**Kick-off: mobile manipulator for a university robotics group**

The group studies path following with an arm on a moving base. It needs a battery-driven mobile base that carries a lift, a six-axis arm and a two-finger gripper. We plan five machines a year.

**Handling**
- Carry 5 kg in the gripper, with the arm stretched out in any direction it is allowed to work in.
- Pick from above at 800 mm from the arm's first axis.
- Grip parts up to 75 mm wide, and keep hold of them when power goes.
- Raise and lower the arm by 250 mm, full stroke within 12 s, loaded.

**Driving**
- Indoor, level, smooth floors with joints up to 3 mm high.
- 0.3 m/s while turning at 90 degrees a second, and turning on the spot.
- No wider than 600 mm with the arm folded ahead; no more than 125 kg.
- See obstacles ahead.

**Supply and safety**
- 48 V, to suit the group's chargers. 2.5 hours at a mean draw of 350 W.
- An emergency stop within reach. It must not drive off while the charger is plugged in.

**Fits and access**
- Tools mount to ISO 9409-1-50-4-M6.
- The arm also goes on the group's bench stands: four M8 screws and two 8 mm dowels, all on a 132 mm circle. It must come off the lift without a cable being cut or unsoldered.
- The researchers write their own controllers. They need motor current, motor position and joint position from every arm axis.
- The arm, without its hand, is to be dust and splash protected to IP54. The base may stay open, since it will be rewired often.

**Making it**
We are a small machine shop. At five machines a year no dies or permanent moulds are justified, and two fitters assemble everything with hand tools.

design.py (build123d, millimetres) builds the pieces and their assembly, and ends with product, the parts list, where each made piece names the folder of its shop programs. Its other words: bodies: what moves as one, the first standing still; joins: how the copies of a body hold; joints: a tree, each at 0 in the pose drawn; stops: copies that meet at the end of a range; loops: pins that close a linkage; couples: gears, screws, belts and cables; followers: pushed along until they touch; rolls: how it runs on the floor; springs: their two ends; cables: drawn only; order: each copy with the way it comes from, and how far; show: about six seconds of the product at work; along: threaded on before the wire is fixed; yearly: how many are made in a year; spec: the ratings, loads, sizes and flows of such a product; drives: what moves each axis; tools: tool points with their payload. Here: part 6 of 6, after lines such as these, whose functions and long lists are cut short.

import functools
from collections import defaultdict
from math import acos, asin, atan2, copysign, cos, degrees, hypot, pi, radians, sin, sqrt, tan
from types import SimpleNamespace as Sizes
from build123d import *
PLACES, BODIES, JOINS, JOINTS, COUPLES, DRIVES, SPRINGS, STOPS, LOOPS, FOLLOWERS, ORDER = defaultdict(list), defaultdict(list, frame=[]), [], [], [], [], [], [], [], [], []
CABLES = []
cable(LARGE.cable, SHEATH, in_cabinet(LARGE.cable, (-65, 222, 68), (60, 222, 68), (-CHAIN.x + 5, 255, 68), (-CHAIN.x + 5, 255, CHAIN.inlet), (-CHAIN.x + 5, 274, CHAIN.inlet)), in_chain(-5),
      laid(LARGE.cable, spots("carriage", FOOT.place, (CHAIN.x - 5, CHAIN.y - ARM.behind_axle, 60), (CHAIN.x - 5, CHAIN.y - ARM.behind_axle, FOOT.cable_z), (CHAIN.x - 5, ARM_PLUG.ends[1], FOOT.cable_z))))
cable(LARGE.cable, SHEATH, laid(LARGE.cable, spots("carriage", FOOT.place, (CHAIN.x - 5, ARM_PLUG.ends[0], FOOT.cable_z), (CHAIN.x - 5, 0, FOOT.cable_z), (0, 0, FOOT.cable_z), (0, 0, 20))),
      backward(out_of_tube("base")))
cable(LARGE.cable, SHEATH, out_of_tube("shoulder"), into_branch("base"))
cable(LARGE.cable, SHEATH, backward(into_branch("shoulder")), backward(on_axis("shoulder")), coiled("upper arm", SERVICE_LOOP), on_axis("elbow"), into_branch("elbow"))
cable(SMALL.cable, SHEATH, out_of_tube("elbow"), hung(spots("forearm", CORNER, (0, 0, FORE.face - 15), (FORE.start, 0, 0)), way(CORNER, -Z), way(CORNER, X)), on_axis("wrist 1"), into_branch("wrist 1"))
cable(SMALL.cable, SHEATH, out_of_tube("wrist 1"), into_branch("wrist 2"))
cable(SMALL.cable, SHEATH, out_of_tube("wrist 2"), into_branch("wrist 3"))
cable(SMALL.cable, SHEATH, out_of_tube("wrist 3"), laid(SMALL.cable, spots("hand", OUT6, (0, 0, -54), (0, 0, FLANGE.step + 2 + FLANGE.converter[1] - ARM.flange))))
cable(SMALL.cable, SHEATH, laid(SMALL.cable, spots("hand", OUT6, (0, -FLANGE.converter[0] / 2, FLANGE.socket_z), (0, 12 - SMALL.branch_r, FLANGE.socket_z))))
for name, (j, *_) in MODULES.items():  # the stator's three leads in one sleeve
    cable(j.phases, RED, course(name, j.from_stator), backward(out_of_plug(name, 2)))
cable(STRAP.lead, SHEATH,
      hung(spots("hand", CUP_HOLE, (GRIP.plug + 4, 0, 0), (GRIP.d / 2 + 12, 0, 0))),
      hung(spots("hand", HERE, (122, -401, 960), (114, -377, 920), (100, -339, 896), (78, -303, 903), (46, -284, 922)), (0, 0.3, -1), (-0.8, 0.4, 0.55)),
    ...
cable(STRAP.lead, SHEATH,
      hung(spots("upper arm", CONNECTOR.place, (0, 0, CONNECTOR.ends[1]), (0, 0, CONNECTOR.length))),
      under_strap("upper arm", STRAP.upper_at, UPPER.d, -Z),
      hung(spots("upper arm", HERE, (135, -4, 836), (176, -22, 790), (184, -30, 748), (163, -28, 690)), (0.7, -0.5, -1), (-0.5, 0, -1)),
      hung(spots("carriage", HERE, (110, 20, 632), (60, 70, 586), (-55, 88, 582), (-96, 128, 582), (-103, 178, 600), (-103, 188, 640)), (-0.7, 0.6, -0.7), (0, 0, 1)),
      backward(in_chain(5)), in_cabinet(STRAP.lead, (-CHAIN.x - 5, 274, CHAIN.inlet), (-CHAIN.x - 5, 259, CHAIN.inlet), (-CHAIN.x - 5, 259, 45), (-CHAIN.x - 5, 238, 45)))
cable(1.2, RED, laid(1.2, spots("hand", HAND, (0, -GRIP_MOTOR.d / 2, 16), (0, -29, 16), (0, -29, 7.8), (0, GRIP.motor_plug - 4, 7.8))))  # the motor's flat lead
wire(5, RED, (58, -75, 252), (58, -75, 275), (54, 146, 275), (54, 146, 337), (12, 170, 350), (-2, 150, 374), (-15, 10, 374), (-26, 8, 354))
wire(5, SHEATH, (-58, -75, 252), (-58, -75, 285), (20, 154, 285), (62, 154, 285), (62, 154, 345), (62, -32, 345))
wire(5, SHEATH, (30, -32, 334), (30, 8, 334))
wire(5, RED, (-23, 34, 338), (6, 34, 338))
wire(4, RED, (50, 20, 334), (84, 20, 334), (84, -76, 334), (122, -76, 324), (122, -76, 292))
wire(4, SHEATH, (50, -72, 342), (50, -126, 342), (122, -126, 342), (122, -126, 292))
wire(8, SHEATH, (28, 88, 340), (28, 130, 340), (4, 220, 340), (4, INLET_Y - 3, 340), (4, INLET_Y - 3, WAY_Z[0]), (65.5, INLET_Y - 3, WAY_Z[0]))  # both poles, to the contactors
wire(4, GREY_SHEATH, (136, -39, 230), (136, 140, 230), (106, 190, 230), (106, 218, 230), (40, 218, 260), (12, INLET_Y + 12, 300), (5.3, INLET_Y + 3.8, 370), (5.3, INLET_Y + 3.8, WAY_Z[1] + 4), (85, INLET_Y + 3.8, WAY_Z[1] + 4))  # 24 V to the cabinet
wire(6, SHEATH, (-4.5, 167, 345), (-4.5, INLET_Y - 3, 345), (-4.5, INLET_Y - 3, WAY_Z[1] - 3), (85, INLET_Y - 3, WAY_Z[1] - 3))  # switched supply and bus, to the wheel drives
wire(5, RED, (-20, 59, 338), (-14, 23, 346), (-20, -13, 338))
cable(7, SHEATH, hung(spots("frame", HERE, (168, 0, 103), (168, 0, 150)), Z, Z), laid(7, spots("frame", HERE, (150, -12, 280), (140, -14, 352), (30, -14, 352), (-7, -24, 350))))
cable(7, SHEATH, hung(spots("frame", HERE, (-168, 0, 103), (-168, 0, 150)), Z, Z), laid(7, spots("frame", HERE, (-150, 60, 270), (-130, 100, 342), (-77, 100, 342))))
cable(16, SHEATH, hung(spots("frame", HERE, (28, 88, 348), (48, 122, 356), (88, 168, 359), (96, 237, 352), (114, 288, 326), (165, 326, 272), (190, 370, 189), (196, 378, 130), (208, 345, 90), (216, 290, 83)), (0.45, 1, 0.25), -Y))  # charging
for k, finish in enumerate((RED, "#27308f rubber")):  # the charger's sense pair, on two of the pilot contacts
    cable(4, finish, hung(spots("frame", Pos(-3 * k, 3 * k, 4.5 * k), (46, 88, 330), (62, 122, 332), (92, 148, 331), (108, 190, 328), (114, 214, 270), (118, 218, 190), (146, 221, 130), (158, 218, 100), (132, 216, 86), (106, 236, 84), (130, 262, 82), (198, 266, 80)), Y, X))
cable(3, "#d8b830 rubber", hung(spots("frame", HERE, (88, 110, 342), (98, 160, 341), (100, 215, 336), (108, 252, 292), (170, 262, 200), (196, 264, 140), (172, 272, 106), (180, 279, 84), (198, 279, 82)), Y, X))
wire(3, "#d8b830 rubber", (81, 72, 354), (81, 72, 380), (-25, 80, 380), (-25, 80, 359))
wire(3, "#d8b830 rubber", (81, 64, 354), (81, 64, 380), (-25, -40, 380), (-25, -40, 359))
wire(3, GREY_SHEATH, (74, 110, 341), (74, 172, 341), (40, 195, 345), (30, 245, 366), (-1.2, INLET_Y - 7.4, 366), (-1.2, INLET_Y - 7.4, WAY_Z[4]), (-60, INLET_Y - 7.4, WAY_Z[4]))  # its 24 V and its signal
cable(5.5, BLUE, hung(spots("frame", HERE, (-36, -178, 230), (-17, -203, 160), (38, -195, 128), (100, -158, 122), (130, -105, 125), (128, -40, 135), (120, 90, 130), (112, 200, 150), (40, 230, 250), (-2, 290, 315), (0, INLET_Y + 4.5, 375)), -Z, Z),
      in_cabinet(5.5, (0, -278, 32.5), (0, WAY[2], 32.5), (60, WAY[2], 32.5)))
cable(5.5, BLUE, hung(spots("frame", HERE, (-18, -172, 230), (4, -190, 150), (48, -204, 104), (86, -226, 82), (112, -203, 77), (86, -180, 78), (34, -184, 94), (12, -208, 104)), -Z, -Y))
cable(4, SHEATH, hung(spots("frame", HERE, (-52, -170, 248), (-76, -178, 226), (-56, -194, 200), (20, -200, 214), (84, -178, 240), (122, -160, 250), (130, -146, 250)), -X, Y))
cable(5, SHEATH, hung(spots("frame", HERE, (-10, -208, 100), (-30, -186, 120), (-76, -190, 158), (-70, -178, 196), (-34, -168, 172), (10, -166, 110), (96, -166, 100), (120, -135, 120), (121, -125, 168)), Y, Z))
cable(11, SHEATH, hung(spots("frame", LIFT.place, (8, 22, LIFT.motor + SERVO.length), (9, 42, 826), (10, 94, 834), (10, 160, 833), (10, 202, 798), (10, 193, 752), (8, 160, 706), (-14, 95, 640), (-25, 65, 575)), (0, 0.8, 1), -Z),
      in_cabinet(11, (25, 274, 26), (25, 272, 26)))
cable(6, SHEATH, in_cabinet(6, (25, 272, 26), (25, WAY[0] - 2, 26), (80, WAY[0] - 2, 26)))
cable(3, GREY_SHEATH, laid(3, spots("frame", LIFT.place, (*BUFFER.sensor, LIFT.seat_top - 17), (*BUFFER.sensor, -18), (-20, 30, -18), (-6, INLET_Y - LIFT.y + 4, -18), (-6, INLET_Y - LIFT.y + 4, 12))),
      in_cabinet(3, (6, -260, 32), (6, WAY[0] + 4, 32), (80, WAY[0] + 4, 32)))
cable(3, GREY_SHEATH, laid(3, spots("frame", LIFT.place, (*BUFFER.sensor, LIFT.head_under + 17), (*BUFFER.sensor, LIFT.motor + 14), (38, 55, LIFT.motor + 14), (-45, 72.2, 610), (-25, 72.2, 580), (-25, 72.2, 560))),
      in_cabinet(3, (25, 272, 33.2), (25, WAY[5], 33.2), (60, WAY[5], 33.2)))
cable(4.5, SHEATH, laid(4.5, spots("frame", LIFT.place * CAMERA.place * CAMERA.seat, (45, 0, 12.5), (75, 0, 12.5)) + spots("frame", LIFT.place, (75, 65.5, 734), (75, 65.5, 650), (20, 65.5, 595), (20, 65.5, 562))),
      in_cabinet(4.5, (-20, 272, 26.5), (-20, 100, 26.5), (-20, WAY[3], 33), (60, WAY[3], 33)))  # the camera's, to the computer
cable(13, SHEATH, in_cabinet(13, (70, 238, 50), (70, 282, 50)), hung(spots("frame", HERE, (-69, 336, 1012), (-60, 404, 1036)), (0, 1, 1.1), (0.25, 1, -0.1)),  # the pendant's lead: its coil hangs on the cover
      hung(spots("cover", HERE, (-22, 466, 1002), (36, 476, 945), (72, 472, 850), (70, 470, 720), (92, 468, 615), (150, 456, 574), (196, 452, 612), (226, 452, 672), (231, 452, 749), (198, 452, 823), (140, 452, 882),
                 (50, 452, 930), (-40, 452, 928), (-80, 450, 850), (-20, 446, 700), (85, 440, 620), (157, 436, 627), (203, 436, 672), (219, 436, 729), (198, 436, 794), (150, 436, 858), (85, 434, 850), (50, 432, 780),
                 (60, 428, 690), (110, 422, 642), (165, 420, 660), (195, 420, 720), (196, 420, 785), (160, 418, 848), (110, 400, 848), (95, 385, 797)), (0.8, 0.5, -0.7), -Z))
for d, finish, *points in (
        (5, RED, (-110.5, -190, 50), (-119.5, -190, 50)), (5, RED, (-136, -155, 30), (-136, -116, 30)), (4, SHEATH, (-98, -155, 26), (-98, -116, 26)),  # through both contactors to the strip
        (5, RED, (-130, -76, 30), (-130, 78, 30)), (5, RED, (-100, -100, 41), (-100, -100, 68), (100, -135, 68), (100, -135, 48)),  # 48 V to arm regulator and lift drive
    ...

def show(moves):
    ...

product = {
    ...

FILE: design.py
    # Supply rails, all from the battery through the isolator and the 40 A main fuse; the charge socket has a 15 A branch of its own. Sheathed cables hold both poles.
    # - 48 V drives, 25 A branch, through two contactors in series to the cabinet's terminal strip. From its fused ways: both wheel drives (15 A) and the lift drive (5 A),
    #   each of which feeds its motor, brake and encoder by one hybrid cable, and the arm regulator (15 A), whose cable runs with the RS-485 pair through the chain to the arm's connector,
    #   and on from board to board, each of which has a socket in and a socket out on top, under the cap.
    # - On each drive board: a bridge to the stator's plug (15 A peak in the large joints, 4 A in the small), a switch for the brake solenoid, 3.3 V for the controller, the motor's optical head and the output's absolute head.
    # - 24 V, 0.6 A, from the converter in the tool flange: the tool socket.
    # - 24 V from the converter on the box (10 A branch): network switch and scanner, and by a 6 A way computer, safety controller, safety relay, contactor coils, fan, pendant and end switches.
    # - 24 V for the gripper, by a 4 A way of its own through two of the safety relay's instant contacts in series, to its lead's terminals beside the bus port on the safety controller.
    # - Either stop button opens both channels of the safety relay. The gripper loses its supply at once, and the controller runs every other axis down (stop category 1);
    #   after 1.5 s the delayed contacts drop both contactors, and all brakes close on standing motors.
    # - The charger's plug bridges the charge socket's pilot contacts in two pairs. The charge relay then opens the safe torque off inputs of both wheel drives, and tells the safety controller.
    "cables": CABLES,
    "order": ORDER,
    "show": list(show([
        ({"roll": 250, "lift": 100, "grip": 18}, 1.3),
        ({"base": -55, "shoulder": 45, "elbow": -25, "wrist 1": -32, "wrist 2": 20, "wrist 3": 77}, 1.5),
        ({"lift": -50}, 0.8),
        ({"grip": -20}, 0.5),
        ({"lift": 150, "base": -10, "shoulder": 15, "elbow": -30, "wrist 1": 20, "wrist 2": -45, "wrist 3": -30}, 1.5),
        ({"roll": 0, "lift": 0, "base": 0, "shoulder": 0, "elbow": 0, "wrist 1": 0, "wrist 2": 0, "wrist 3": 0, "grip": 0}, 1.4),
    ])),
    "spec": {"grams": 100000, "volts": 48, "watts": 350, "run_hours": 2.5,
             "mates": [["Tool flange-1", "PCD 50"], ["Arm foot-1", "PCD 132"]]},
}
